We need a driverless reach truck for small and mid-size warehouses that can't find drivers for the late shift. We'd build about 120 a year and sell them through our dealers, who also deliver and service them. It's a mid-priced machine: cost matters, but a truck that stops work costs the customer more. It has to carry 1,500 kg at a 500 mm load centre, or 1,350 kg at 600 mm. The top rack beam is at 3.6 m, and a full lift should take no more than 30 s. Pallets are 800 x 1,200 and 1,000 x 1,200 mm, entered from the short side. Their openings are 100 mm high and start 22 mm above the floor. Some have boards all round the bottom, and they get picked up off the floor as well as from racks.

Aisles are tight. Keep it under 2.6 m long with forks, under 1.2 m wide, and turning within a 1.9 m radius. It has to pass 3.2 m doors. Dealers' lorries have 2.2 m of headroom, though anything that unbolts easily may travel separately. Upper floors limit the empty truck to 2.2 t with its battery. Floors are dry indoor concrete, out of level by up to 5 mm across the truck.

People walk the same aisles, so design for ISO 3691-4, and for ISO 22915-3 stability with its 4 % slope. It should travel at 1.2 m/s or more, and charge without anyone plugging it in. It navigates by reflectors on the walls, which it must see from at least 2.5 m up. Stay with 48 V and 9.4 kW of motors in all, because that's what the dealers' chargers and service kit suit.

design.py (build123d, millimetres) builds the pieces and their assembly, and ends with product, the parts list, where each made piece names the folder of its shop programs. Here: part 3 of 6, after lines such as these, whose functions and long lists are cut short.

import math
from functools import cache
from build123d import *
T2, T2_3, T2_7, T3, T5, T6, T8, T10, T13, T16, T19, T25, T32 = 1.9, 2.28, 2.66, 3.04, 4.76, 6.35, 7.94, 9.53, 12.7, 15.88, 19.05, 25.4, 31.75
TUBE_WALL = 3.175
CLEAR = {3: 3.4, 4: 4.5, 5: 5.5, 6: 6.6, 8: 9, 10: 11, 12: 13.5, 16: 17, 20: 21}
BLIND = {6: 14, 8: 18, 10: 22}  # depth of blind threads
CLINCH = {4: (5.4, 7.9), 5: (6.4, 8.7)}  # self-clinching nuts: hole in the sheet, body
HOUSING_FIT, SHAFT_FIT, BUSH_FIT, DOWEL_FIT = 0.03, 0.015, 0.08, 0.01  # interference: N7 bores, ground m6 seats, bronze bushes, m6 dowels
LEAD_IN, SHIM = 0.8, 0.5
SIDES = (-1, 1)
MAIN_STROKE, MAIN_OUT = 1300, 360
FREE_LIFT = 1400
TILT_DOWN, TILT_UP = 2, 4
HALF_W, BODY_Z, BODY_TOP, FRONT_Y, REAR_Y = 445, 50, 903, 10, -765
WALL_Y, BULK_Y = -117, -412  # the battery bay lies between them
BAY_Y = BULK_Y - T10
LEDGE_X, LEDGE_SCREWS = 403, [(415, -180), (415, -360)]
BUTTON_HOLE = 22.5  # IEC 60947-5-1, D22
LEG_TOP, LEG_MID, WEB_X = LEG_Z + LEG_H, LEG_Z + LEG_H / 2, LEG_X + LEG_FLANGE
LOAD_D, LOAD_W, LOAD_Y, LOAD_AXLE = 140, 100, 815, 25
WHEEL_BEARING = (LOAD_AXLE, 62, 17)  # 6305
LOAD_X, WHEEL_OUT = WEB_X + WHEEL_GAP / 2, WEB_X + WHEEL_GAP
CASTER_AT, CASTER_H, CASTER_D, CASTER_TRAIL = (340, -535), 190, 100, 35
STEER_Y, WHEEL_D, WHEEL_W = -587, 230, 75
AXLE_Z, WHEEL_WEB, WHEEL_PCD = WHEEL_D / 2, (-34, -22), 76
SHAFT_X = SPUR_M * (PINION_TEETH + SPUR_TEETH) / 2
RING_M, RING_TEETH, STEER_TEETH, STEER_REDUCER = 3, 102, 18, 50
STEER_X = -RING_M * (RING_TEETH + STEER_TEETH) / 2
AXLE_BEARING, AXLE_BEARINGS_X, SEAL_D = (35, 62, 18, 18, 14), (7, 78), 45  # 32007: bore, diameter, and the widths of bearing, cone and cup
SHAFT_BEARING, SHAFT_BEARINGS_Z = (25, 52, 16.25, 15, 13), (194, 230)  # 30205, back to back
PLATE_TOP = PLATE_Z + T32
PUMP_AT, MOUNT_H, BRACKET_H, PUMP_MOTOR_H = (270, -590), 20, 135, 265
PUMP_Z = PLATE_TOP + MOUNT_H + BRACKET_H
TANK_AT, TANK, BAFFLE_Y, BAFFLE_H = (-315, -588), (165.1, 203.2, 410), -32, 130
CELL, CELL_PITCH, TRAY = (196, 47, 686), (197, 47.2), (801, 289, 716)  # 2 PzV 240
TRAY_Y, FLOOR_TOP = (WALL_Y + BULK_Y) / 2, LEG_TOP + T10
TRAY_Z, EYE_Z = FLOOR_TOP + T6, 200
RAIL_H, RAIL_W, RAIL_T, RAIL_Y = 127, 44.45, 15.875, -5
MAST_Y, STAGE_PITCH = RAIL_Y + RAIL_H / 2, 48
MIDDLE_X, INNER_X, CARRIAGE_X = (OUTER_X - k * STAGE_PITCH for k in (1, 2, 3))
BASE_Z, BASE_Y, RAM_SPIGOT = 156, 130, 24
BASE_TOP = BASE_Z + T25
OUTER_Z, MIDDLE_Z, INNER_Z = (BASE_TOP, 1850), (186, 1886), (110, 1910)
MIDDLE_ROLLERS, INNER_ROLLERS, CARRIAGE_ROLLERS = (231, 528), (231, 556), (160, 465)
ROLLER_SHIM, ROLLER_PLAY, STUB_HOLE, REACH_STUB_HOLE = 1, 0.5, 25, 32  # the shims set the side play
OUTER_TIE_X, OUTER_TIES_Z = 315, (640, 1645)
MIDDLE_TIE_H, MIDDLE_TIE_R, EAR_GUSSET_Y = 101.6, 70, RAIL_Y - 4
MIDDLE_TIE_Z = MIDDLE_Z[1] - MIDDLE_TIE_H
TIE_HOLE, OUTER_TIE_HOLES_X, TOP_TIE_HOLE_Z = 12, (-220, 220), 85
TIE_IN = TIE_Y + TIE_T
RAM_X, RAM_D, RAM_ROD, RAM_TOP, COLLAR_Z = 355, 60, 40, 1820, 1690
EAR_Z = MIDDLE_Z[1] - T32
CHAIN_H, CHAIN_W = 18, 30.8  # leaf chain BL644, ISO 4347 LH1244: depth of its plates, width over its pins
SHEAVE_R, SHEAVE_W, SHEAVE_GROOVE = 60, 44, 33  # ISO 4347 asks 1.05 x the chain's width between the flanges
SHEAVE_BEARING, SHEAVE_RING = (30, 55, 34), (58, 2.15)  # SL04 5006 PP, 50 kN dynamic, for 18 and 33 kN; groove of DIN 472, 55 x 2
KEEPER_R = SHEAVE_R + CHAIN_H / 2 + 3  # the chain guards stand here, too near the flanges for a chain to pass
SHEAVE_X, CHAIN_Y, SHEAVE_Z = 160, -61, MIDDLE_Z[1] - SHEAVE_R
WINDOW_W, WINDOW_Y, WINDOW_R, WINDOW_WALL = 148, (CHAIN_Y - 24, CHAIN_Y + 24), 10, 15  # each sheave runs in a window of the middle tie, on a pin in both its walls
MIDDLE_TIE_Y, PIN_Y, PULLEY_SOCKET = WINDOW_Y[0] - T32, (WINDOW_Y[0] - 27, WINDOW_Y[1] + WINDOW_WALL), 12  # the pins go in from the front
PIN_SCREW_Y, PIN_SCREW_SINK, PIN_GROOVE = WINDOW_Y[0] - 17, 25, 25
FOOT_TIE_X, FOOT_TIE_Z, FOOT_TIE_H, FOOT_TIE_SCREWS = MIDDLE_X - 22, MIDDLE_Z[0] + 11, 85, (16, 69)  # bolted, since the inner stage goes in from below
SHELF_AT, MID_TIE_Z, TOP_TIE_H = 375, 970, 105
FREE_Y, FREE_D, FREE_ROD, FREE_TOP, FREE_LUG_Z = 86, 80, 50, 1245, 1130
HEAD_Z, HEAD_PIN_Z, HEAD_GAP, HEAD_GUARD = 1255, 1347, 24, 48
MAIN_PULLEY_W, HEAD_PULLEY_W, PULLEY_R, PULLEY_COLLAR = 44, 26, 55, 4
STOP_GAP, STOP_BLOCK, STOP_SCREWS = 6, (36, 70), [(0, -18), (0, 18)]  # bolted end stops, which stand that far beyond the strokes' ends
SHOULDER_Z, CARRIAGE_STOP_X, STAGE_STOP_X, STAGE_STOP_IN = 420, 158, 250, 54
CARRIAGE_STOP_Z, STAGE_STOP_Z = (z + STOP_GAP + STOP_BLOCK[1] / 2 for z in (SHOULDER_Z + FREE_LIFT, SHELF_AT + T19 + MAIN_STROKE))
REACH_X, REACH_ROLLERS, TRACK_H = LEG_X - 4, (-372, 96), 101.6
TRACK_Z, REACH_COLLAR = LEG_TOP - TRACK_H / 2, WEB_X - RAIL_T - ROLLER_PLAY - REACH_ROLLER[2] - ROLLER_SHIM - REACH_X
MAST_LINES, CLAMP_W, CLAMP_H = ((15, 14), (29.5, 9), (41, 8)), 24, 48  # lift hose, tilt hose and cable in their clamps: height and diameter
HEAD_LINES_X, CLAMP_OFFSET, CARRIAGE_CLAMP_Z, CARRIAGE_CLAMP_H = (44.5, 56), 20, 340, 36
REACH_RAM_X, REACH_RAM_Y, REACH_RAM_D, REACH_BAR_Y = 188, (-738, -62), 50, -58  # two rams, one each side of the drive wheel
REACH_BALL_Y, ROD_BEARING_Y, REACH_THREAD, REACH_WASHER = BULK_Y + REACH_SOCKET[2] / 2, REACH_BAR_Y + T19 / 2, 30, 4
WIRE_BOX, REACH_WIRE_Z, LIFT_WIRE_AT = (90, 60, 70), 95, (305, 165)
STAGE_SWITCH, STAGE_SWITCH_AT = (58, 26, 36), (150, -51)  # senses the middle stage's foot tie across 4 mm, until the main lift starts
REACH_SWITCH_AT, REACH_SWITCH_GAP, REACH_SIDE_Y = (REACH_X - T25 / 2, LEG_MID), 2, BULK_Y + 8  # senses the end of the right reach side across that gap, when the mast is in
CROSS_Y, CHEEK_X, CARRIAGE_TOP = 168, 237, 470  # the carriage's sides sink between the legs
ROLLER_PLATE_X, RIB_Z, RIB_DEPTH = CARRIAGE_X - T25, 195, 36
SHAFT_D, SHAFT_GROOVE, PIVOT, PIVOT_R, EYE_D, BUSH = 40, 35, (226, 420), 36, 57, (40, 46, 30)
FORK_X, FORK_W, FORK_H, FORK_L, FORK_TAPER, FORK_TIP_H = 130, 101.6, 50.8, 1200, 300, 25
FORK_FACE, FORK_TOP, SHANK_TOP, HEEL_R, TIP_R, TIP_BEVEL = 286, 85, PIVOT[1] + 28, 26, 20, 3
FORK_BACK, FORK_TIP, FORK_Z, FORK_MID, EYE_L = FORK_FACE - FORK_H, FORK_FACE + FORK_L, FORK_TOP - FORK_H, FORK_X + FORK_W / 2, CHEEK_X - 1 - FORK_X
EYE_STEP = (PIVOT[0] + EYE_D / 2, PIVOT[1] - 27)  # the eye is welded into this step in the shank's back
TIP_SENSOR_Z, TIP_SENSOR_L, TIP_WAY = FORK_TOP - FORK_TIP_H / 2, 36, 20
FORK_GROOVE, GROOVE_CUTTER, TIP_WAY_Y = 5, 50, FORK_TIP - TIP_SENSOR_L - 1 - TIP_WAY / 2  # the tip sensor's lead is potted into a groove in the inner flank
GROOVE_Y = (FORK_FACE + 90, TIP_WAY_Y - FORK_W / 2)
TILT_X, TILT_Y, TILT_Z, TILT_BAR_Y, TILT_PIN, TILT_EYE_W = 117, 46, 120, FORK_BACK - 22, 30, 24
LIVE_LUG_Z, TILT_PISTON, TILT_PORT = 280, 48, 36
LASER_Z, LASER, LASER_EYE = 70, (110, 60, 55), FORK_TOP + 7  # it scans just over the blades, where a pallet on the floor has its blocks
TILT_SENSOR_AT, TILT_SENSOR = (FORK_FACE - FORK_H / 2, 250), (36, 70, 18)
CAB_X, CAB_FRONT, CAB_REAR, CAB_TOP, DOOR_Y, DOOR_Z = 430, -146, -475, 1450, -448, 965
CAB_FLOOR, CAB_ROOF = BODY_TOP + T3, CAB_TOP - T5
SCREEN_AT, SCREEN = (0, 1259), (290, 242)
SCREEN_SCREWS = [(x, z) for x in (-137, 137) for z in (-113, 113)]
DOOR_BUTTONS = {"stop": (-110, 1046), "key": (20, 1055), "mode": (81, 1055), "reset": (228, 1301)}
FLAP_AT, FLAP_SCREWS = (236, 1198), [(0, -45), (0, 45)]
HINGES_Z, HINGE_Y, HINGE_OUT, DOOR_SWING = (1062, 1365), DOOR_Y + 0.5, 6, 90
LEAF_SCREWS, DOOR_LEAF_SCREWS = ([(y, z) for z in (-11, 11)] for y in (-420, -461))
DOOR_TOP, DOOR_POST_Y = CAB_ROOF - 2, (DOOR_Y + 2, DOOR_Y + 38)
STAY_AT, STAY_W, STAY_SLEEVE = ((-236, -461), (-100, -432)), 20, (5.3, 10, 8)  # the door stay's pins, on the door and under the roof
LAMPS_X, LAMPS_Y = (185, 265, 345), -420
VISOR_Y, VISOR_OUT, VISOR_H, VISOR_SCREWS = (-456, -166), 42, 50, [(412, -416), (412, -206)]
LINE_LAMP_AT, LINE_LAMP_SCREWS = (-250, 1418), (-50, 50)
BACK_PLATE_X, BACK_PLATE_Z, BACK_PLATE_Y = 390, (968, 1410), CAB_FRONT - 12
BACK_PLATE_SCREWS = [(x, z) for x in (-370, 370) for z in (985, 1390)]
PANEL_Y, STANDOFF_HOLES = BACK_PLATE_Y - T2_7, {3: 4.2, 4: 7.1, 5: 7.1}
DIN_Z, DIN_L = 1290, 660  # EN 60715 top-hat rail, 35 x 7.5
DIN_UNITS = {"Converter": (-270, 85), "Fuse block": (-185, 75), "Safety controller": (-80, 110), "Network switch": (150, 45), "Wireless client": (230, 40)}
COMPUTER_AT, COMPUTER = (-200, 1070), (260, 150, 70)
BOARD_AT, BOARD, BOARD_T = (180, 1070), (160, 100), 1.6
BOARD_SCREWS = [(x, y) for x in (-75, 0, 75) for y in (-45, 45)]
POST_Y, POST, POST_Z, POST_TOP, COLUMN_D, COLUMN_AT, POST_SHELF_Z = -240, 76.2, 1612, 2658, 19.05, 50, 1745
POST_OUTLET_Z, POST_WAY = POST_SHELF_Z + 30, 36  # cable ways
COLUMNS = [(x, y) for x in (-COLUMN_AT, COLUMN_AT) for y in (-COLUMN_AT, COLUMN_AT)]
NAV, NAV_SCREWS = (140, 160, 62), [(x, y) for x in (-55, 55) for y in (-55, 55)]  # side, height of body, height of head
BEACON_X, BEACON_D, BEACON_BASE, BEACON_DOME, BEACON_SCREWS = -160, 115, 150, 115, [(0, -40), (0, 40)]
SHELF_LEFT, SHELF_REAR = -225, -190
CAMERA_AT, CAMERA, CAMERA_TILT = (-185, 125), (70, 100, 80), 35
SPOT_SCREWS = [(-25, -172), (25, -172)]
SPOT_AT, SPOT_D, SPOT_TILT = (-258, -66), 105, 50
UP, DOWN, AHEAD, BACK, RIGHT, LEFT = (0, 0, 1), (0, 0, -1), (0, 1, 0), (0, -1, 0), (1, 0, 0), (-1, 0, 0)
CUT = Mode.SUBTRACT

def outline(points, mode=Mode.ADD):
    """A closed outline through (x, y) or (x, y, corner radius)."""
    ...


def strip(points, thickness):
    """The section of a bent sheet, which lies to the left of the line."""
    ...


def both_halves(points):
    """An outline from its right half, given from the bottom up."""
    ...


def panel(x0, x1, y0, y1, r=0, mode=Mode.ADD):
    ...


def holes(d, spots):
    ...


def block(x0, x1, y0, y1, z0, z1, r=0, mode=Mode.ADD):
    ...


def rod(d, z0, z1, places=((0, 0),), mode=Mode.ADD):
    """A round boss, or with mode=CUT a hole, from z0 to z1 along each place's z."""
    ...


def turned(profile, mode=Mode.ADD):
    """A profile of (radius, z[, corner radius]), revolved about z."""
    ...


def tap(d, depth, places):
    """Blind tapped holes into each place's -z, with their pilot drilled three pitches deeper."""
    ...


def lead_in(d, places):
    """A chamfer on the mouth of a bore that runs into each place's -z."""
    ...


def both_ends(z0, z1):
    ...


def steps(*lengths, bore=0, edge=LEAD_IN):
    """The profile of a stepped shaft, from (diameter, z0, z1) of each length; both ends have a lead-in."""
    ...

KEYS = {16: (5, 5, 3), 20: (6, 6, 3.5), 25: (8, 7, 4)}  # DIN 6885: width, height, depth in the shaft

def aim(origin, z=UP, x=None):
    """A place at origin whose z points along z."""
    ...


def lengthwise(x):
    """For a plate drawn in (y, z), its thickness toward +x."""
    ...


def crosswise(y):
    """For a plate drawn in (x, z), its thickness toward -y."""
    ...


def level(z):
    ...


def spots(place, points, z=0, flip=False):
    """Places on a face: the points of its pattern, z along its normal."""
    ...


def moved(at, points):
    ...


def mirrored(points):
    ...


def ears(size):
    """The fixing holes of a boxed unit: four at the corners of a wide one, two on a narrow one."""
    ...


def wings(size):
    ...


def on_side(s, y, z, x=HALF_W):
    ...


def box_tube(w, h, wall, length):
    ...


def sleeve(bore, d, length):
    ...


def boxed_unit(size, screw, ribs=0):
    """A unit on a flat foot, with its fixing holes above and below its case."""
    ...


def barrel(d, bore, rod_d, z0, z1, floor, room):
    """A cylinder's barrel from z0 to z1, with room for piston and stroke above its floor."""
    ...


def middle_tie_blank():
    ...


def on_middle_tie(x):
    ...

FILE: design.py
def make_middle_tie():
    with BuildPart() as p:
        add(middle_tie_blank())
        for s in SIDES:
            block(s * SHEAVE_X - WINDOW_W / 2, s * SHEAVE_X + WINDOW_W / 2, *WINDOW_Y, 0, MIDDLE_TIE_H, WINDOW_R, CUT)
        rod(SHEAVE_BEARING[0], PIN_Y[0] - 1, PIN_Y[1], [on_middle_tie(s * SHEAVE_X) for s in SIDES], CUT)
        rod(STUB_HOLE, WINDOW_Y[0] - PULLEY_SOCKET, WINDOW_Y[0], [on_middle_tie(0)], CUT)
        for d, z in ((8, SHEAVE_Z - MIDDLE_TIE_Z), (CLEAR[8], MIDDLE_TIE_H - PIN_SCREW_SINK)):
            rod(d, z, MIDDLE_TIE_H, mirrored([(SHEAVE_X, PIN_SCREW_Y)]), CUT)
    return p.part


def make_ram_ear():
    with BuildPart() as p:
        with BuildSketch():
            outline([(MIDDLE_X, MIDDLE_TIE_Y + MIDDLE_TIE_R), (RAM_X - 4, EAR_GUSSET_Y - T16 - 9, 20), (RAM_X + 33, MAST_Y - 38, 25), (RAM_X + 33, MAST_Y + 34, 25), (MIDDLE_X, RAIL_Y + RAIL_H)])
            holes(CLEAR[10], [(RAM_X, MAST_Y)])
        extrude(amount=T32)
    return p.part


def make_ear_gusset():
    """It passes behind the outer rail when the mast is closed."""
    with BuildPart() as p:
        with BuildSketch():
            outline([(MIDDLE_X, MIDDLE_TIE_Z), (MIDDLE_X + 12, MIDDLE_TIE_Z), (RAM_X - 10, EAR_Z - 10), (RAM_X - 10, EAR_Z), (MIDDLE_X, EAR_Z)])
        extrude(amount=T16)
    return p.part


def flat_tie(x, height, thickness, screws=(), hole=CLEAR[10]):
    with BuildPart() as p:
        with BuildSketch():
            panel(-x, x, 0, height, 3)
            if screws:
                holes(hole, screws)
        extrude(amount=thickness)
    return p.part


def make_middle_foot_tie():
    return flat_tie(FOOT_TIE_X + 18, FOOT_TIE_H, T13, mirrored([(FOOT_TIE_X, z) for z in FOOT_TIE_SCREWS]))


def make_tie_pad():
    return flat_tie(16, FOOT_TIE_H, T16, [(0, z) for z in FOOT_TIE_SCREWS], 10)


def make_inner_foot_tie():
    return flat_tie(INNER_X - 6, 80, T25)


def make_inner_mid_tie():
    return flat_tie(INNER_X - 6, 80, T13, [(-18, 40), (18, 40)])


def make_inner_top_tie():
    with BuildPart() as p:
        add(flat_tie(INNER_X, TOP_TIE_H, T13))
        rod(TIE_HOLE, 0, T13, [(0, TOP_TIE_HOLE_Z)], CUT)
        with Locations(*spots(level(T13), mirrored(moved((CARRIAGE_STOP_X, CARRIAGE_STOP_Z - INNER_Z[1] + TOP_TIE_H), STOP_SCREWS)))):
            CounterSinkHole(CLEAR[10] / 2, 11.25, counter_sink_angle=90)  # the stops' screws pass the middle tie
    return p.part


def stop_block(inward, hole, thickness):
    w, h = STOP_BLOCK
    with BuildPart() as p:
        with BuildSketch():
            panel(-inward, w / 2, -h / 2, h / 2, 3)
            holes(hole, STOP_SCREWS)
        extrude(amount=thickness)
    return p.part


def make_carriage_stop():
    """On the inner stage's top tie; the roller plate's shoulder meets it."""
    return stop_block(STOP_BLOCK[0] / 2, 10, T19)


def make_stop_pad():
    return stop_block(STOP_BLOCK[0] / 2, 10, T16)


def make_stage_stop():
    """On the middle stage; the inner stage's ties pass in front of it, and its shelf meets it."""
    return stop_block(STAGE_STOP_IN, CLEAR[10], T13)


def make_chain_guard():
    (rear, front), foot, z = WINDOW_Y, MIDDLE_Z[1], SHEAVE_Z + KEEPER_R
    with BuildPart() as p:
        with BuildSketch():
            outline([(rear - 12, foot), (rear, foot), (rear, z, 2), (front, z, 2), (front, foot), (front + 12, foot), (front + 12, z + 12, 10), (rear - 12, z + 12, 10)])
        extrude(amount=T10)
    return p.part


def make_ram_shelf():
    x = SHEAVE_X - SHEAVE_R
    with BuildPart() as p:
        with BuildSketch():
            outline(both_halves([(x - 32, RAIL_Y - T25, 10), (x - 24, CHAIN_Y - 19, 12), (x + 24, CHAIN_Y - 19, 12), (x + 32, RAIL_Y - T25, 10), (INNER_X - 6, RAIL_Y - T25),
                                 (INNER_X - 6, RAIL_Y), (50, RAIL_Y, 12), (42, FREE_Y + 36, 25)]))
            holes(CLEAR[16], mirrored([(x, CHAIN_Y)]))
            holes(30.4, [(0, FREE_Y)])
            holes(6, [(PULLEY_R - CLAMP_OFFSET, RAIL_Y - T25 / 2)])
        extrude(amount=T19)
    return p.part


def make_shelf_gusset():
    with BuildPart() as p:
        with BuildSketch():
            outline([(RAIL_Y, SHELF_AT - 75), (RAIL_Y + 20, SHELF_AT - 75), (FREE_Y + 32, SHELF_AT - 20), (FREE_Y + 32, SHELF_AT), (RAIL_Y, SHELF_AT)])
        extrude(amount=T19)
    return p.part


def clip_stub(collar_d, collar, seat, d):
    """A welded stub: spigot, collar, journal and the groove of a DIN 471 ring."""
    end = collar + seat
    with BuildPart() as p:
        turned(steps((STUB_HOLE - 0.2, -10, 0), (collar_d, 0, collar), (d, collar, end), (28.6, end, end + 1.6), (d, end + 1.6, end + 4.6)))
    return p.part


def sheave_pin_blank():
    d, groove, end = SHEAVE_BEARING[0] - 0.03, PIN_SCREW_Y - PIN_Y[0], PIN_Y[1] - PIN_Y[0]
    with BuildPart() as p:
        turned(steps((d, 0, groove - 4.2), (PIN_GROOVE, groove - 4.2, groove + 4.2), (d, groove + 4.2, end)))
    return p.part


def make_sheave_pin():
    """A set screw's tip stands in its groove; the thread in its end takes a puller."""
    with BuildPart() as p:
        add(sheave_pin_blank())
        tap(6, BLIND[6], [level(PIN_Y[1] - PIN_Y[0])])
    return p.part


def make_pulley_stub():
    return clip_stub(38, TIE_IN + PULLEY_COLLAR - WINDOW_Y[0], MAIN_PULLEY_W + 0.4, 29.9)


def make_sheave():
    tread, w, g, b = SHEAVE_R - CHAIN_H / 2, SHEAVE_W / 2, SHEAVE_GROOVE / 2, SHEAVE_BEARING[2] / 2
    r = (SHEAVE_BEARING[1] - HOUSING_FIT) / 2
    with BuildPart() as p:
        turned([(r - 3, -w), (SHEAVE_R + 2, -w), (SHEAVE_R + 2, -g), (tread, -g), (tread, g), (SHEAVE_R + 2, g), (SHEAVE_R + 2, w), (r + LEAD_IN, w), (r, w - LEAD_IN),
                (r, b + SHEAVE_RING[1]), (SHEAVE_RING[0] / 2, b + SHEAVE_RING[1]), (SHEAVE_RING[0] / 2, b), (r, b), (r, -b), (r - 3, -b)])
    return p.part


def pulley(width, lines):
    """Each line, given as (z, diameter), has a groove of its own, and runs at PULLEY_R."""
    rim = PULLEY_R + 5
    grooves = [(r, z + s * (d / 2 + 0.25)) for z, d in lines for r, s in ((rim, -1), (PULLEY_R - d / 2, -1), (PULLEY_R - d / 2, 1), (rim, 1))]
    with BuildPart() as p:
        turned([(15.05, 0), (rim, 0), *grooves, (rim, width), (15.05, width)])
        lead_in(30.1, both_ends(0, width))
    return p.part


def make_mast_pulley():
    return pulley(MAIN_PULLEY_W, [(z - PULLEY_COLLAR - 0.2, d) for z, d in MAST_LINES])


def make_head_pulley():
    return pulley(HEAD_PULLEY_W, [(x - HEAD_GAP - T13 - 0.2, d) for x, (z, d) in zip(HEAD_LINES_X, MAST_LINES[1:])])


def make_chain_anchor():
    with BuildPart() as p:
        rod(16, -42, 22)
        block(-9.5, 9.5, -13, 13, 22, 58, 2)
        rod(7.9, -CHAIN_W / 2, CHAIN_W / 2, [aim((0, 0, 48), AHEAD)])
    return p.part


def make_free_ram_barrel():
    foot = SHELF_AT + T19
    with BuildPart() as p:
        rod(FREE_D, foot, FREE_TOP)
        rod(30, foot - 15, foot)
        block(-30, 30, RAIL_Y - FREE_Y, 0, MID_TIE_Z - 15, MID_TIE_Z + 15)  # bracket to the tie
        block(-30, 30, -SHEAVE_R - 20, 0, FREE_LUG_Z, FREE_LUG_Z + T19, 10)  # chain lug
        rod(CLEAR[16], FREE_LUG_Z, FREE_LUG_Z + T19, [(0, -SHEAVE_R)], CUT)
        tap(10, 20, free_ram_screws())
        rod(70, foot + 40, foot + 100 + FREE_LIFT / 2, mode=CUT)
        rod(FREE_ROD + 0.1, foot + 40, FREE_TOP, mode=CUT)
    return p.part


def free_ram_screws():
    return [aim((x, RAIL_Y - FREE_Y, MID_TIE_Z), BACK) for x in (-18, 18)]


def make_free_ram_rod():
    foot = SHELF_AT + T19
    with BuildPart() as p:
        turned(steps((69.9, foot + 40, foot + 100), (FREE_ROD, foot + 100, HEAD_Z)))
        tap(10, 24, [level(HEAD_Z)])
    return p.part

def make_head_base():
    with BuildPart() as p:
        with BuildSketch():
            RectangleRounded(2 * (HEAD_GAP + T13) + 12, 80, 6)
        extrude(amount=T16)
        with Locations(level(T16)):
            CounterSinkHole(CLEAR[10] / 2, 11.25, counter_sink_angle=90)
    return p.part


def make_head_cheek():
    with BuildPart() as p:
        with BuildSketch():
            outline([(-34, HEAD_Z + T16 - HEAD_PIN_Z), (34, HEAD_Z + T16 - HEAD_PIN_Z), (46, 24, 36), (HEAD_GUARD / 2, KEEPER_R), (-HEAD_GUARD / 2, KEEPER_R), (-46, 24, 36)])
            holes(SHEAVE_BEARING[0] + 0.3, [(0, 0)])
        extrude(amount=T13)
    return p.part


def make_head_guard():
    with BuildPart() as p:
        with BuildSketch():
            RectangleRounded(2 * (HEAD_GAP + T13) - 8, HEAD_GUARD, 3)
            holes(24, [(0, 0)])  # way to the rod's screw
        extrude(amount=T6)
    return p.part


def make_head_pin():
    end = 2 * (HEAD_GAP + T13) + HEAD_PULLEY_W + 0.4
    with BuildPart() as p:
        turned(steps((38, -4, 0), (29.98, 0, end), (28.6, end, end + 1.6), (29.98, end + 1.6, end + 4.6)))
    return p.part


def make_head_spacer():
    return sleeve(30.4, 38, HEAD_GAP - SHEAVE_BEARING[2] / 2 - 0.1)


# ---------------------------------------------------------------- fork carriage and forks
def roller_plate_blank():
    rear, neck, top = RAIL_Y + 5, RAIL_Y + T19 + 4, CARRIAGE_ROLLERS[1] + 33
    with BuildPart() as p:
        with BuildSketch():
            outline([(rear, 85, 20), (CROSS_Y, 85), (CROSS_Y, CARRIAGE_TOP), (100, top, 30), (neck, top, 20), (neck, SHOULDER_Z, 3), (rear, SHOULDER_Z)])
        extrude(amount=T25)
    return p.part


def carriage_stubs():
    return [(TILT_Y, TILT_Z), *((MAST_Y, z) for z in CARRIAGE_ROLLERS)]


def make_roller_plate():
    with BuildPart() as p:
        add(roller_plate_blank())
        rod(STUB_HOLE, 0, T25, carriage_stubs(), CUT)
    return p.part


def make_cross_plate():
    tongue = LASER[0] / 2 + 5
    with BuildPart() as p:
        with BuildSketch():
            outline(both_halves([(tongue, LASER_Z - LASER[1] / 2 - 5, 8), (tongue, 158, 10), (FORK_X + T19 + 5, 158, 10), (FORK_X + T19 + 5, 85), (CHEEK_X, 85), (CHEEK_X, CARRIAGE_TOP)]))
            holes(5, moved((0, LASER_Z), wings(LASER)))
            holes(6, [(HEAD_LINES_X[1] + CLAMP_OFFSET, CARRIAGE_CLAMP_Z)])
        extrude(amount=T16)
    return p.part


def make_carriage_rib():
    """Across the cross plate's face, behind the fork shanks: it keeps the tilt rams from spreading the roller plates."""
    with BuildPart() as p:
        with BuildSketch():
            panel(-CHEEK_X, CHEEK_X, CROSS_Y + T16, CROSS_Y + T16 + RIB_DEPTH)
        extrude(amount=T16)
    return p.part


def make_carriage_side():
    with BuildPart() as p:
        with BuildSketch():
            outline([(BASE_Y + 8, 85, 10), (TILT_BAR_Y - 25, 85, 6), (TILT_BAR_Y - 25, 150, 8), (PIVOT[0] + PIVOT_R, 150, 10), (PIVOT[0] + PIVOT_R, CARRIAGE_TOP, 16), (BASE_Y + 8, CARRIAGE_TOP, 10)])
            holes(SHAFT_D + 0.3, [PIVOT])
        extrude(amount=T13)
        rod(6, 0, CARRIAGE_TOP - PIVOT[1], [aim((*PIVOT, T13 / 2), AHEAD)], CUT)
    return p.part


def make_shaft_lug():
    with BuildPart() as p:
        with BuildSketch():
            outline([(CROSS_Y + T16, PIVOT[1] - 90), (PIVOT[0] + PIVOT_R, PIVOT[1] - 30, 25), (PIVOT[0] + PIVOT_R, PIVOT[1] + 38, 25), (CROSS_Y + T16, PIVOT[1] + 38)])
            holes(SHAFT_D + 0.3, [PIVOT])
        extrude(amount=T13)
    return p.part


def make_anchor_lug():
    with BuildPart() as p:
        with BuildSketch():
            outline([(-36, CROSS_Y), (-22, FREE_Y + FREE_D / 2 + 5, 8), (22, FREE_Y + FREE_D / 2 + 5, 8), (36, CROSS_Y)])
            holes(CLEAR[16], [(0, FREE_Y + SHEAVE_R)])
        extrude(amount=T16)
    return p.part


def make_wire_tab():
    with BuildPart() as p:
        with BuildSketch():
            x, y = LIFT_WIRE_AT
            outline([(CHEEK_X + T13, y - 20), (x + 12, y - 12, 8), (x + 12, y + 12, 8), (CHEEK_X + T13, y + 20)])
            holes(CLEAR[5], [LIFT_WIRE_AT])
        extrude(amount=T5)
    return p.part


def make_fork_shaft():
    """A set screw's tip stands in the groove at each end."""
    d, end = SHAFT_D - 0.15, CHEEK_X + T13
    with BuildPart() as p:
        turned(steps((d, -end, 3 - end), (SHAFT_GROOVE, 3 - end, -CHEEK_X - 3), (d, -CHEEK_X - 3, CHEEK_X + 3), (SHAFT_GROOVE, CHEEK_X + 3, end - 3), (d, end - 3, end)))
    return p.part


def make_tilt_stub():
    return clip_stub(44, ROLLER_PLATE_X - TILT_X - TILT_EYE_W / 2, TILT_EYE_W + 0.4, TILT_PIN - 0.05)


def make_tilt_bar():
    groove, d, end = TILT_X - TILT_EYE_W / 2 - 0.2, TILT_PIN - 0.05, FORK_X + T19 + 1
    with BuildPart() as p:
        turned(steps((d, -end, -groove), (28.6, -groove, 1.6 - groove), (d, 1.6 - groove, groove - 1.6), (28.6, groove - 1.6, groove), (d, groove, end), edge=1))
    return p.part


def tilt_eye(z):
    rod(46, -TILT_EYE_W / 2, TILT_EYE_W / 2, [aim((0, 0, z), RIGHT)])
    rod(TILT_PIN, -TILT_EYE_W / 2, TILT_EYE_W / 2, [aim((0, 0, z), RIGHT)], CUT)


def tilt_travel(degrees):
    """How far the tilt rods come out when the fork tips rise by that angle."""
    a, (dy, dz) = math.radians(degrees), (TILT_BAR_Y - PIVOT[0], TILT_Z - PIVOT[1])
    return math.hypot(PIVOT[0] + dy * math.cos(a) - dz * math.sin(a) - TILT_Y, PIVOT[1] + dy * math.sin(a) + dz * math.cos(a) - TILT_Z) - (TILT_BAR_Y - TILT_Y)


def make_tilt_barrel():
    with BuildPart() as p:
        barrel(52, 42, 22, 26, 122, TILT_PISTON + tilt_travel(-TILT_DOWN), 20 + tilt_travel(TILT_UP) - tilt_travel(-TILT_DOWN))
        block(-TILT_EYE_W / 2, TILT_EYE_W / 2, -16, 16, 16, 26)
        tilt_eye(0)
    return p.part


def make_tilt_rod():
    with BuildPart() as p:
        turned(steps((41.9, TILT_PISTON, TILT_PISTON + 20), (22, TILT_PISTON + 20, TILT_BAR_Y - TILT_Y - 18)))
        tilt_eye(TILT_BAR_Y - TILT_Y)
    return p.part


def tip_channel(s):
    """From the groove in a flank, at 45 degrees to the hole behind the tip sensor."""
    return aim((s * FORK_W / 2, GROOVE_Y[1], TIP_SENSOR_Z), (s, -1, 0), UP)


def make_fork_arm():
    (step_y, step_z), w = EYE_STEP, FORK_W / 2
    with BuildPart() as p:
        with BuildSketch(Plane.YZ):
            outline([(FORK_BACK, step_z), (FORK_BACK, FORK_Z, HEEL_R + FORK_H), (FORK_FACE + FORK_TAPER, FORK_Z), (FORK_TIP, FORK_TOP - FORK_TIP_H), (FORK_TIP, FORK_TOP - TIP_BEVEL),
                     (FORK_TIP - TIP_BEVEL, FORK_TOP), (FORK_FACE, FORK_TOP, HEEL_R), (FORK_FACE, SHANK_TOP), (step_y, SHANK_TOP), (step_y, step_z)])
        extrude(amount=w, both=True)
        block(-w, w, 0, FORK_TIP, 0, SHANK_TOP, TIP_R, Mode.INTERSECT)
        with BuildSketch(Plane.XY.offset(TIP_SENSOR_Z)):  # in both flanks, so that it serves left and right
            with Locations(*mirrored([(w - FORK_GROOVE + GROOVE_CUTTER / 2, sum(GROOVE_Y) / 2)])):
                SlotCenterToCenter(GROOVE_Y[1] - GROOVE_Y[0], GROOVE_CUTTER, 90)
        extrude(amount=FORK_GROOVE / 2, both=True, mode=CUT)
        rod(TIP_WAY, FORK_Z, FORK_TOP, [(0, TIP_WAY_Y)], CUT)
        rod(8, -w * math.sqrt(2), 5, [tip_channel(s) for s in SIDES], CUT)
        rod(12, TIP_WAY_Y, FORK_TIP, [aim((0, 0, TIP_SENSOR_Z), AHEAD)], CUT)
        tap(5, 14, spots(lengthwise(w), moved(TILT_SENSOR_AT, ears(TILT_SENSOR))))
    return p.part


def make_tilt_lug():
    """Behind the shank, where the arm is in compression."""
    rear, low = TILT_BAR_Y - 27, TILT_Z - 27
    with BuildPart() as p:
        with BuildSketch():
            outline([(FORK_BACK, low), (FORK_BACK, TILT_Z + 60), (rear, TILT_Z + 14, 24), (rear, low, 22)])
            holes(TILT_PIN + 0.3, [(TILT_BAR_Y, TILT_Z)])
        extrude(amount=T19)
        rod(6, low - 1, TILT_Z, [aim((TILT_BAR_Y, 0, T19 / 2), AHEAD)], CUT)
    return p.part


def make_fork_eye():
    with BuildPart() as p:
        turned(steps((EYE_D, -EYE_L / 2, EYE_L / 2), bore=BUSH[1] - BUSH_FIT))
    return p.part


def make_tip_sensor():
    with BuildPart() as p:
        rod(12, -TIP_SENSOR_L, 0)
    return p.part


def make_tilt_sensor():
    return boxed_unit(TILT_SENSOR, 5)


def make_pallet_laser():
    w, h, d = LASER
    with BuildPart() as p:
        block(-w / 2, w / 2, -h / 2, h / 2, 0, 4, 5)
        block(16 - w / 2, w / 2 - 16, -h / 2, h / 2, 4, d, 6)
        block(-28, 28, LASER_Z - LASER_EYE - 5, LASER_Z - LASER_EYE + 5, d - 2, d, 3, CUT)  # window
        rod(CLEAR[5], 0, 4, wings(LASER), CUT)
    return p.part


# ---------------------------------------------------------------- cabinet
def hinge_screws(pattern, x=CAB_X):
    """Those of the hinges on the left, then those of the catches on the right."""
    return [on_side(s, y, at + z, x) for s in SIDES for at in HINGES_Z for y, z in pattern]


def line_lamp_screws(s, x):
    return [on_side(s, LINE_LAMP_AT[0] + y, LINE_LAMP_AT[1], x) for y in LINE_LAMP_SCREWS]


def make_cabinet_shell():
    with BuildPart() as p:
        with BuildSketch(Plane.XY.offset(CAB_FLOOR)):
            strip(both_halves([(CAB_X, CAB_REAR + 13), (CAB_X, CAB_FRONT, 2 * T2)]), T2)
        extrude(amount=CAB_ROOF - CAB_FLOOR)
        block(-CAB_X, CAB_X, CAB_REAR, DOOR_Y + 1, DOOR_Z - 2, CAB_ROOF, mode=CUT)
        rod(STANDOFF_HOLES[5], 0, T2, spots(crosswise(CAB_FRONT), BACK_PLATE_SCREWS), CUT)
        rod(CLEAR[4], 0, -T2, hinge_screws(LEAF_SCREWS), CUT)
        for s in SIDES:
            rod(CLEAR[4], 0, -T2, line_lamp_screws(s, CAB_X), CUT)
            rod(12, 0, -T2, [on_side(s, *LINE_LAMP_AT, CAB_X)], CUT)
    return p.part


def make_cabinet_floor():
    """It is the battery bay's lid too, and lies on the front wall."""
    with BuildPart() as p:
        with BuildSketch(Plane.YZ.offset(-CAB_X)):
            strip([(CAB_REAR + 5, DOOR_Z - 2), (CAB_REAR + 5, BODY_TOP, 2 * T3), (WALL_Y + T10, BODY_TOP)], T3)
        extrude(amount=2 * CAB_X)
        rod(CLEAR[8], BODY_TOP, CAB_FLOOR, mirrored(LEDGE_SCREWS), CUT)
        block(-150, 150, -454, BAY_Y - 2, BODY_TOP, CAB_FLOOR, 12, CUT)  # cable way
    return p.part


def make_cabinet_roof():
    with BuildPart() as p:
        with BuildSketch():
            panel(-CAB_X, CAB_X, CAB_REAR, CAB_FRONT, 2 * T2)
            holes(CLEAR[8], moved((0, POST_Y), COLUMNS))
            holes(POST_WAY, [(0, POST_Y)])
            holes(BUTTON_HOLE, [(x, LAMPS_Y) for x in LAMPS_X])
            holes(5, [*mirrored(VISOR_SCREWS), STAY_AT[1]])
        extrude(amount=T5)
    return p.part


def make_cabinet_door():
    r, z0, z1 = 2 * T2, DOOR_Z, DOOR_TOP
    with BuildPart() as p:
        with BuildSketch(Plane.XY.offset(z0 + r + 1)):
            strip(both_halves([(-CAB_X, DOOR_Y), (-CAB_X, CAB_REAR, r)]), T2)
        extrude(amount=z1 - z0 - 2 * r - 2)
        with BuildSketch(Plane.YZ.offset(r + 1 - CAB_X)):
            strip([(DOOR_Y, z1), (CAB_REAR, z1, r), (CAB_REAR, z0, r), (DOOR_Y, z0)], T2)
        extrude(amount=2 * (CAB_X - r - 1))
        with BuildSketch(Plane(crosswise(CAB_REAR))):
            with Locations(SCREEN_AT):
                RectangleRounded(SCREEN[0] - 32, SCREEN[1] - 32, 3)
            with Locations(*DOOR_BUTTONS.values()):
                Circle(BUTTON_HOLE / 2)
            with Locations(FLAP_AT):
                RectangleRounded(46, 62, 3)
            with Locations(*moved(SCREEN_AT, SCREEN_SCREWS), *moved(FLAP_AT, FLAP_SCREWS)):
                Circle(CLEAR[4] / 2)
        extrude(amount=-T2, mode=CUT)
        rod(CLINCH[4][0], 0, -T2, hinge_screws(DOOR_LEAF_SCREWS), CUT)
        rod(STANDOFF_HOLES[4], z1 - T2, z1, STAY_AT[:1], CUT)
    return p.part


def make_door_post():
    with BuildPart() as p:
        with BuildSketch():
            panel(*DOOR_POST_Y, CAB_FLOOR, CAB_ROOF)
            holes(4, [(y, at + z) for at in HINGES_Z for y, z in LEAF_SCREWS])
        extrude(amount=T8)
    return p.part


def make_door_stay():
    """A slotted link; the slot's far end meets the roof's pin when the door is fully open."""
    pivot, (door_pin, roof_pin) = Vector(-CAB_X - HINGE_OUT, HINGE_Y), map(Vector, STAY_AT)
    near, far = (roof_pin - door_pin).length - 10, (roof_pin - pivot - (door_pin - pivot).rotate(Axis.Z, -DOOR_SWING)).length - 0.4
    with BuildPart() as p:
        with BuildSketch():
            outline([(-STAY_W / 2, -STAY_W / 2, 8), (far + 14, -STAY_W / 2, 8), (far + 14, STAY_W / 2, 8), (-STAY_W / 2, STAY_W / 2, 8)])
            holes(STANDOFF_HOLES[4] + 0.4, [(0, 0)])
            SlotCenterPoint(((near + far) / 2, 0), (far, 0), STAY_SLEEVE[1] + 0.5, mode=CUT)
        extrude(amount=T3)
    return p.part


def leaf(y0, y1, screws):
    block(HINGE_Y + y0, HINGE_Y + y1, -20, 20, 0, 3, 2)
    rod(CLEAR[4], 0, 3, screws, CUT)


def make_hinge_leaf():
    pin = [aim((HINGE_Y, 0, HINGE_OUT), AHEAD)]
    with BuildPart() as p:
        leaf(5.5, 42, LEAF_SCREWS)
        for z0, z1 in ((-20, -7), (7, 20)):
            rod(10, z0, z1, pin)
            block(HINGE_Y, HINGE_Y + 9, z0, z1, 0, HINGE_OUT)
        rod(4, -7, 7, pin)
    return p.part


def make_door_leaf():
    pin = [aim((HINGE_Y, 0, HINGE_OUT), AHEAD)]
    with BuildPart() as p:
        leaf(-22, -5.5, DOOR_LEAF_SCREWS)
        rod(10, -6.9, 6.9, pin)
        block(HINGE_Y - 8, HINGE_Y - 1, -6.9, 6.9, 0, HINGE_OUT)
        rod(4.1, -7, 7, pin, CUT)
    return p.part


def make_door_catch():
    with BuildPart() as p:
        leaf(0, 42, LEAF_SCREWS)
        block(HINGE_Y, HINGE_Y + 36, -6, 6, 3, 12, 2)
    return p.part


def make_catch_keeper():
    with BuildPart() as p:
        leaf(-22, 0, DOOR_LEAF_SCREWS)
        block(HINGE_Y - 7, HINGE_Y, -5, 5, 3, 9, 1)
    return p.part


def make_screen_case():
    w, h = SCREEN[0] / 2, SCREEN[1] / 2
    with BuildPart() as p:
        block(-w, w, -h, h, 0, 10, 6)
        block(17 - w, w - 17, 17 - h, h - 17, -42, 0, 3)
        block(22 - w, w - 22, 26 - h, h - 22, 7, 10, mode=CUT)
        tap(4, 7, spots(Pos(), SCREEN_SCREWS, flip=True))
    return p.part


def make_screen_glass():
    w, h = SCREEN[0] / 2, SCREEN[1] / 2
    with BuildPart() as p:
        block(22 - w, w - 22, 26 - h, h - 22, 7, 9)
    return p.part


def make_service_socket():
    with BuildPart() as p:
        block(-36, 36, -56, 56, 0, 12, 6)
        block(-32, 32, -52, 46, 12, 24, 6)
        rod(10, -32, 32, [aim((0, 49, 16), RIGHT)])
        block(-22, 22, -30, 30, -30, 0, 3)
        tap(4, 7, spots(Pos(), FLAP_SCREWS, flip=True))
    return p.part


def make_visor():
    length, x = VISOR_Y[1] - VISOR_Y[0], CAB_X + VISOR_OUT
    with BuildPart() as p:
        with BuildSketch(Plane.XZ.offset(-length / 2)):
            strip([(x, T2 - VISOR_H), (x, T2, 2 * T2), (CAB_X - 32, T2)], T2)
        extrude(amount=length)
        rod(CLEAR[5], 0, T2, moved((0, -sum(VISOR_Y) / 2), VISOR_SCREWS), CUT)
    return p.part


def make_line_lamp():
    with BuildPart() as p:
        block(-68, 68, -29, 29, 0, 36, 10)
        tap(4, 8, spots(Pos(), [(x, 0) for x in LINE_LAMP_SCREWS], flip=True))
    return p.part


def make_back_plate():
    with BuildPart() as p:
        with BuildSketch():
            panel(-BACK_PLATE_X, BACK_PLATE_X, *BACK_PLATE_Z, 5)
            holes(CLEAR[5], BACK_PLATE_SCREWS)
            holes(CLINCH[5][0], din_screws() + moved(COMPUTER_AT, ears(COMPUTER)))
            holes(STANDOFF_HOLES[3], moved(BOARD_AT, BOARD_SCREWS))
        extrude(amount=T2_7)
    return p.part


def din_screws():
    return [(x, DIN_Z) for x in (8 - DIN_L / 2, 40, DIN_L / 2 - 8)]


def make_din_rail():
    with BuildPart() as p:
        with BuildSketch(Plane.YZ.offset(-DIN_L / 2)):
            strip([(-17.5, 6.5), (-13.5, 6.5), (-13.5, 0), (13.5, 0), (13.5, 6.5), (17.5, 6.5)], 1)
        extrude(amount=DIN_L)
        rod(CLEAR[5], 0, 1, [(x, 0) for x, z in din_screws()], CUT)
    return p.part


def din_unit(name, height, depth):
    w = DIN_UNITS[name][1] / 2
    with BuildPart() as p:
        with BuildSketch(Plane.YZ.offset(-w)):
            outline(both_halves([(17.5, 7.5), (17.5, 6.5), (16.9, 6.5), (18, 3), (height / 2, 3), (height / 2, depth - 22), (height / 2 - 16, depth - 22), (height / 2 - 16, depth)]))
        extrude(amount=2 * w)
    return p.part


def make_converter():
    return din_unit("Converter", 125, 115)


def make_fuse_block():
    return din_unit("Fuse block", 85, 65)


def make_safety_controller():
    return din_unit("Safety controller", 100, 115)


def make_network_switch():
    return din_unit("Network switch", 110, 90)


def make_wireless_client():
    return din_unit("Wireless client", 110, 95)


def make_computer():
    return boxed_unit(COMPUTER, 5, 14)


def make_valve_board():
    with BuildPart() as p:
        with BuildSketch():
            Rectangle(*BOARD)
            holes(3.2, BOARD_SCREWS)
        extrude(amount=BOARD_T)
    return p.part


# ---------------------------------------------------------------- scanner post
def make_post_column():
    height = POST_Z - CAB_TOP
    with BuildPart() as p:
        turned(steps((COLUMN_D, 0, height), edge=0.5))
        tap(8, BLIND[8], [level(height), Rot(180, 0, 0)])
    return p.part


def post_plate(side, screw, places, thickness):
    with BuildPart() as p:
        with BuildSketch():
            RectangleRounded(side, side, 8)
            holes(CLEAR[screw], places)
            holes(POST_WAY, [(0, 0)])
        extrude(amount=thickness)
    return p.part


def make_post_flange():
    return post_plate(128, 8, COLUMNS, T10)


def make_post_cap():
    return post_plate(NAV[0] - 6, 6, NAV_SCREWS, T6)


def make_post_tube():
    with BuildPart() as p:
        add(box_tube(POST, POST, TUBE_WALL, POST_TOP - POST_Z - T10))
        rod(16, 0, -TUBE_WALL, [level(-POST_Z - T10) * at for at in post_outlets()], CUT)
    return p.part


def post_outlets():
    return [aim((0, -POST / 2, POST_OUTLET_Z), BACK), aim((-POST / 2, 0, POST_OUTLET_Z), LEFT), aim((18, -POST / 2, POST_OUTLET_Z - 60), BACK), aim((0, -POST / 2, POST_OUTLET_Z + 30), BACK)]


def make_post_shelf():
    with BuildPart() as p:
        with BuildSketch():
            outline([(SHELF_LEFT, -62, 10), (-62, -62, 10), (-62, SHELF_REAR, 10), (62, SHELF_REAR, 10), (62, 62, 10), (SHELF_LEFT, 62, 10)])
            RectangleRounded(POST + 0.1, POST + 0.1, 2 * TUBE_WALL, mode=CUT)
            holes(CLEAR[5], moved((BEACON_X, 0), BEACON_SCREWS))
            holes(5, SPOT_SCREWS)
        extrude(amount=T5)
    return p.part


def gusset(length, end):
    with BuildPart() as p:
        with BuildSketch():
            outline([(-POST / 2, 0), (-length, 0), (-length, -end, 4), (-POST / 2, -105)])
        extrude(amount=T5)
    return p.part


def make_beacon_gusset():
    return gusset(-SHELF_LEFT - 8, 80)


def make_camera_gusset():
    return gusset(-SHELF_REAR - 34, 14)


def make_nav_body():
    side, height = NAV[0] / 2, NAV[1]
    with BuildPart() as p:
        block(-side, side, -side, side, 0, height - 14, 14)
        fillet(p.edges().group_by(Axis.Z)[-1], 4)
        tap(6, 12, spots(Pos(), NAV_SCREWS, flip=True))
    return p.part


def make_nav_head():
    z = NAV[1]
    with BuildPart() as p:
        turned([(0, z - 14), (66, z - 14), (66, z, 4), (40, z + 14), (38, z + NAV[2], 16), (0, z + NAV[2])])
        rod(34, 32, 42, [aim((0, 0, z + 36), RIGHT)], CUT)  # window
    return p.part


def make_beacon_base():
    with BuildPart() as p:
        turned(steps((BEACON_D, 0, BEACON_BASE), edge=3))
        block(-24, 24, -BEACON_D / 2, 8 - BEACON_D / 2, 70, 115, mode=CUT)  # sound outlet
        tap(5, 10, spots(Pos(), BEACON_SCREWS, flip=True))
    return p.part


def make_beacon_dome():
    with BuildPart() as p:
        turned([(0, BEACON_BASE), (BEACON_D / 2, BEACON_BASE), (BEACON_D / 2 - 2, BEACON_BASE + BEACON_DOME, 22), (0, BEACON_BASE + BEACON_DOME)])
    return p.part


def camera_place():
    return Pos(0, *CAMERA_AT) * Rot(90 + CAMERA_TILT, 0, 0)


def camera_screws(x):
    return [aim((s * x, 0, z), (s, 0, 0)) for s in SIDES for z in (-26, 4)]


def make_camera_cheek():
    with BuildPart() as p:
        with BuildSketch():
            outline([(-202, 0, 3), (-62, 0), (-62, 118, 6), (-150, 155, 6), (-202, 155, 6)])
            holes(CLEAR[5], [tuple((camera_place() * at).position)[1:] for at in camera_screws(0)[:2]])
        extrude(amount=T3)
    return p.part


def make_depth_camera():
    h, w, d = CAMERA
    with BuildPart() as p:
        block(-w / 2, w / 2, -h / 2, h / 2, -d / 2, d / 2, 6)
        block(10 - w / 2, w / 2 - 10, 10 - h / 2, h / 2 - 10, d / 2 - 2, d / 2, 6, CUT)
        tap(5, 8, camera_screws(w / 2))
    return p.part


def spot_place():
    return Pos(0, *SPOT_AT) * Rot(90 + SPOT_TILT, 0, 0)


def make_spot_lamp():
    r = SPOT_D / 2
    with BuildPart() as lamp:
        turned([(0, -36), (r - 14, -36, 8), (r, 0), (r, 22, 3), (r - 10, 22), (r - 10, 18), (0, 18)])
    with BuildPart() as p:
        add(spot_place() * lamp.part)
        y = SPOT_SCREWS[0][1]
        block(-36, 36, y - 40, y + 10, -4, 0, 5)
        with BuildSketch(Plane.YZ.offset(-10)):
            outline([(y - 16, -2), (y - 40, -2), (SPOT_AT[0] + 8, SPOT_AT[1] + 26), (SPOT_AT[0] + 28, SPOT_AT[1] + 12)])
        extrude(amount=20)
        rod(CLEAR[5], -4, 0, SPOT_SCREWS, CUT)
    return p.part


def make_spot_lens():
    with BuildPart() as p:
        turned([(0, 18), (SPOT_D / 2 - 10, 18), (SPOT_D / 2 - 10, 22), (0, 26)])
    return p.part


# ---------------------------------------------------------------- standard parts
@cache
def make_screw(standard, d, length):
    across = {3: 2.5, 4: 3, 5: 4, 6: 5, 8: 6, 10: 8}[d]
    with BuildPart() as p:
        turned([(0, -length), (d / 2 - 0.4, -length), (d / 2, 0.4 - length), (d / 2, 0), (0, 0)])
        if standard == "ISO4017":
            flats, top = {5: (8, 3.5), 6: (10, 4), 8: (13, 5.3), 10: (16, 6.4)}[d]
            with BuildSketch():
                RegularPolygon(flats / 2, 6, major_radius=False)
            extrude(amount=top)
            return p.part
        if standard == "ISO4762":
            top = d
            rod({3: 5.5, 4: 7, 5: 8.5, 6: 10, 8: 13, 10: 16}[d], 0, top)
        elif standard == "ISO7380":
            r, top = {4: 3.8, 5: 4.75, 6: 5.25, 8: 7, 10: 8.75}[d], 0.55 * d
            turned([(0, 0), (r, 0), (r, 0.2 * top), (0.8 * r, 0.65 * top), (0.45 * r, top), (0, top)])
        elif standard == "ISO10642":
            top = 0
            turned([(0, 0), (1.12 * d, 0), (d / 2, -0.62 * d), (0, -0.62 * d)])
        else:
            top = 0
        with BuildSketch(Plane.XY.offset(top)):
            RegularPolygon(across / 2 * (1 if standard == "ISO4762" else 0.65), 6, major_radius=False)
        extrude(amount=-0.4 * d, mode=CUT)
    return p.part


def make_nut(d):
    flats, height = {12: (18, 6), 16: (24, 14.8), 20: (30, 18)}[d]
    with BuildPart() as p:
        with BuildSketch():
            RegularPolygon(flats / 2, 6, major_radius=False)
            Circle(d / 2, mode=CUT)
        extrude(amount=height)
    return p.part


def make_ring(bore, d, height):
    """Washers, shims, bushes, seals, retaining rings and stand-offs."""
    with BuildPart() as p:
        turned([(bore / 2, 0), (d / 2, 0), (d / 2, height), (bore / 2, height)])
    return p.part


def make_locking_nut():
    with BuildPart() as p:
        add(make_nut(20))
        turned([(10, 18), (14.1, 18), (12, 24), (10, 24)])
    return p.part


def make_clinch_nut(d):
    shank, body = CLINCH[d]
    with BuildPart() as p:
        turned([(d / 2, -0.9), (shank / 2, -0.9), (shank / 2, 0), (body / 2, 0), (body / 2, 2), (d / 2, 2)])
    return p.part


def make_dowel(d, length):
    with BuildPart() as p:
        turned(steps((d, 0, length), edge=d / 10))
    return p.part


def make_grommet(hole, wall):
    r = hole / 2
    with BuildPart() as p:
        turned([(r - 4, 2), (r + 2, 2, 1.5), (r + 2, 0), (r, 0), (r, -wall), (r + 1.5, -wall), (r - 0.5, -wall - 2.5), (r - 4, -wall - 2.5)])
    return p.part


def make_circlip(bore, d, height):
    with BuildPart() as p:
        add(make_ring(bore, d, height))
        block(0, d, -0.07 * d, 0.07 * d, 0, height, mode=CUT)
    return p.part


def make_inner_ring(bore, d, width):
    return make_ring(bore, bore + 0.32 * (d - bore), width)


def make_outer_ring(bore, d, width):
    r, land = (bore + 0.32 * (d - bore)) / 2 + 0.02, (d - 0.3 * (d - bore)) / 2
    with BuildPart() as p:
        turned([(r, 0.6), (land, 0.6), (land, 0), (d / 2, 0), (d / 2, width), (land, width), (land, width - 0.6), (r, width - 0.6)])
    return p.part


def raceway(d, width, cup, z):
    """The radius of a tapered bearing's cup; its cone's back is on z = 0."""
    return d / 2 - 2.2 - (z - width + cup) * math.tan(math.radians(15))


def make_cone(bore, d, width, cone, cup):
    with BuildPart() as p:
        turned([(bore / 2, 0), (bore / 2 + 6, 0), *((raceway(d, width, cup, z) - 0.02, z) for z in (width - cup, cone)), (bore / 2, cone)])
    return p.part


def make_cup(bore, d, width, cone, cup):
    with BuildPart() as p:
        turned([(d / 2, width - cup), (d / 2, width), *((raceway(d, width, cup, z), z) for z in (width, width - cup))])
    return p.part


def make_key(d, length):
    w, h, depth = KEYS[d]
    with BuildPart() as p:
        with BuildSketch(Plane((d / 2 - depth, 0, 0), UP, RIGHT)):
            SlotOverall(length, w)
        extrude(amount=h)
    return p.part


# ---------------------------------------------------------------- assembly
PLACES, BODIES, SCREWS = {}, {"frame": []}, {}


def put(name, part, *places, on="frame"):
    """Copies of a piece; on is the body that carries them, or one body for each copy."""
    for k, place in enumerate(places):
        PLACES.setdefault(name, []).append(place)
        BODIES.setdefault(on if isinstance(on, str) else on[k], []).append(f"{name}-{len(PLACES[name])}")
    return [place * part for place in places]


def screws(name, standard, d, length, places, on="frame"):
    SCREWS[name] = (standard, d, length)
    return put(name, make_screw(standard, d, length), *places, on=on)


def left_right(body, each=1):
    return [f"{side} {body}" for side in ("left", "right") for _ in range(each)]


if __name__ == "__main__":
    HERE, FLIP = Pos(), Rot(180, 0, 0)
    DRIVE = Pos(0, STEER_Y, 0)
    AXLE = DRIVE * aim((0, 0, AXLE_Z), RIGHT)
    SHAFT = DRIVE * Pos(SHAFT_X, 0, 0)
    AXLE_BEARINGS, SHAFT_BEARINGS = ([at * level(z[0]), at * level(z[1] + bearing[2]) * FLIP] for at, z, bearing in ((AXLE, AXLE_BEARINGS_X, AXLE_BEARING), (SHAFT, SHAFT_BEARINGS_Z, SHAFT_BEARING)))
    MOTOR = DRIVE * level(PLATE_TOP)
    STEERING = Pos(STEER_X, STEER_Y, 0)
    STEER_MESH = STEERING * Rot(0, 0, 180 / STEER_TEETH)
    LOAD_AXLES = [aim((s * LOAD_X, LOAD_Y, LOAD_D / 2), (s, 0, 0)) for s in SIDES]
    LOAD_BEARINGS = [at * level(z) for at in LOAD_AXLES for z in (-LOAD_W / 2, LOAD_W / 2 - WHEEL_BEARING[2])]
    CASTERS = [Pos(s * CASTER_AT[0], CASTER_AT[1], CASTER_H) for s in SIDES]
    PUMP = Pos(*PUMP_AT, PUMP_Z)
    TANK_FOOT = Pos(*TANK_AT, PLATE_TOP)
    TANK_TOP = TANK_FOOT * level(T5 + TANK[2] + T6)
    BAY, HEAT = crosswise(BAY_Y), crosswise(BAY_Y - T8)
    BATTERY = Pos(0, TRAY_Y, TRAY_Z)
    CELLS = [((i - 1.5) * CELL_PITCH[0], (j - 2.5) * CELL_PITCH[1]) for j in range(6) for i in range(4)]

    REACH_RAMS = [aim((s * REACH_RAM_X, REACH_RAM_Y[0], LEG_MID), AHEAD) for s in SIDES]
    REACH_BALLS, ROD_BEARINGS = ([at * level(y - REACH_RAM_Y[0]) for at in REACH_RAMS] for y in (REACH_BALL_Y, ROD_BEARING_Y))
    REACH_SWITCH, STAGE_SWITCH_PLACE = crosswise(BAY_Y) * Pos(*REACH_SWITCH_AT), Pos(*STAGE_SWITCH_AT, BASE_TOP)
    SIDE_RAMS = [Pos(s * RAM_X, MAST_Y, BASE_TOP) for s in SIDES]
    REACH_WIRE, LIFT_WIRE = aim((0, BULK_Y, REACH_WIRE_Z), AHEAD), Pos(*LIFT_WIRE_AT, BASE_TOP)
    MIDDLE, INNER = level(MAIN_OUT), level(2 * MAIN_OUT)
    FREE_RAM, CARRIAGE = INNER * Pos(0, FREE_Y, FREE_LIFT / 2), INNER * level(FREE_LIFT)
    HEAD_PIN = FREE_RAM * aim((0, 0, HEAD_PIN_Z), RIGHT)
    SHEAVES = [*(MIDDLE * aim((s * SHEAVE_X, CHAIN_Y, SHEAVE_Z), AHEAD) for s in SIDES), HEAD_PIN]
    SHEAVE_BODIES = [*left_right("sheave"), "head sheave"]
    MAST_PULLEY = MIDDLE * aim((0, TIE_IN, SHEAVE_Z), AHEAD)
    FOOT_TIE = MIDDLE * crosswise(RAIL_Y - T16) * Pos(0, FOOT_TIE_Z)
    STAGES = [(MIDDLE, MIDDLE_X, MIDDLE_ROLLERS, "middle stage"), (INNER, INNER_X, INNER_ROLLERS, "inner stage"), (CARRIAGE, CARRIAGE_X, CARRIAGE_ROLLERS, "fork carriage")]
    STUBS = [stage * on_side(s, MAST_Y, z, x) for stage, x, heights, body in STAGES for s in SIDES for z in heights]
    STUB_BODIES = [body for *_, body in STAGES for _ in range(4)]
    REACH_STUBS = [on_side(s, y, TRACK_Z, REACH_X) for s in SIDES for y in REACH_ROLLERS]
    CARRIAGE_STOPS = [INNER * crosswise(RAIL_Y + T19) * Pos(s * CARRIAGE_STOP_X, CARRIAGE_STOP_Z) for s in SIDES]
    STAGE_STOPS = [MIDDLE * aim((s * STAGE_STOP_X, RAIL_Y, STAGE_STOP_Z), BACK, (s, 0, 0)) for s in SIDES]
    LUG_Z = OUTER_TIES_Z[1] + 5
    ANCHORS = [*((Pos(s * (SHEAVE_X + SHEAVE_R), CHAIN_Y, LUG_Z + T19), T19, "reach carriage") for s in SIDES),
               *((INNER * Pos(s * (SHEAVE_X - SHEAVE_R), CHAIN_Y, SHELF_AT + T19), T19, "inner stage") for s in SIDES),
               (INNER * Pos(0, FREE_Y - SHEAVE_R, FREE_LUG_Z + T19) * Rot(0, 0, 90), T19, "inner stage"),
               (CARRIAGE * Pos(0, FREE_Y + SHEAVE_R, LIVE_LUG_Z + T16) * Rot(0, 0, 90), T16, "fork carriage")]
    ANCHOR_BODIES = [body for *_, body in ANCHORS]
    FORKS = [CARRIAGE * Pos(s * FORK_MID, 0, 0) for s in SIDES]
    FORK_EYES = [CARRIAGE * aim((s * (FORK_X + EYE_L / 2), *PIVOT), RIGHT) for s in SIDES]
    TILT_RAMS = [CARRIAGE * aim((s * TILT_X, TILT_Y, TILT_Z), AHEAD) for s in SIDES]
    PALLET_LASER = CARRIAGE * aim((0, CROSS_Y + T16, LASER_Z), AHEAD)
    INCLINOMETER = CARRIAGE * lengthwise(-FORK_X) * Pos(*TILT_SENSOR_AT)
    DOOR, PANEL = crosswise(CAB_REAR), crosswise(PANEL_Y)
    POST_FOOT = Pos(0, POST_Y, 0)
    POST_SHELF = POST_FOOT * level(POST_SHELF_Z + T5)
    NAV_FOOT = POST_FOOT * level(POST_TOP + T6)
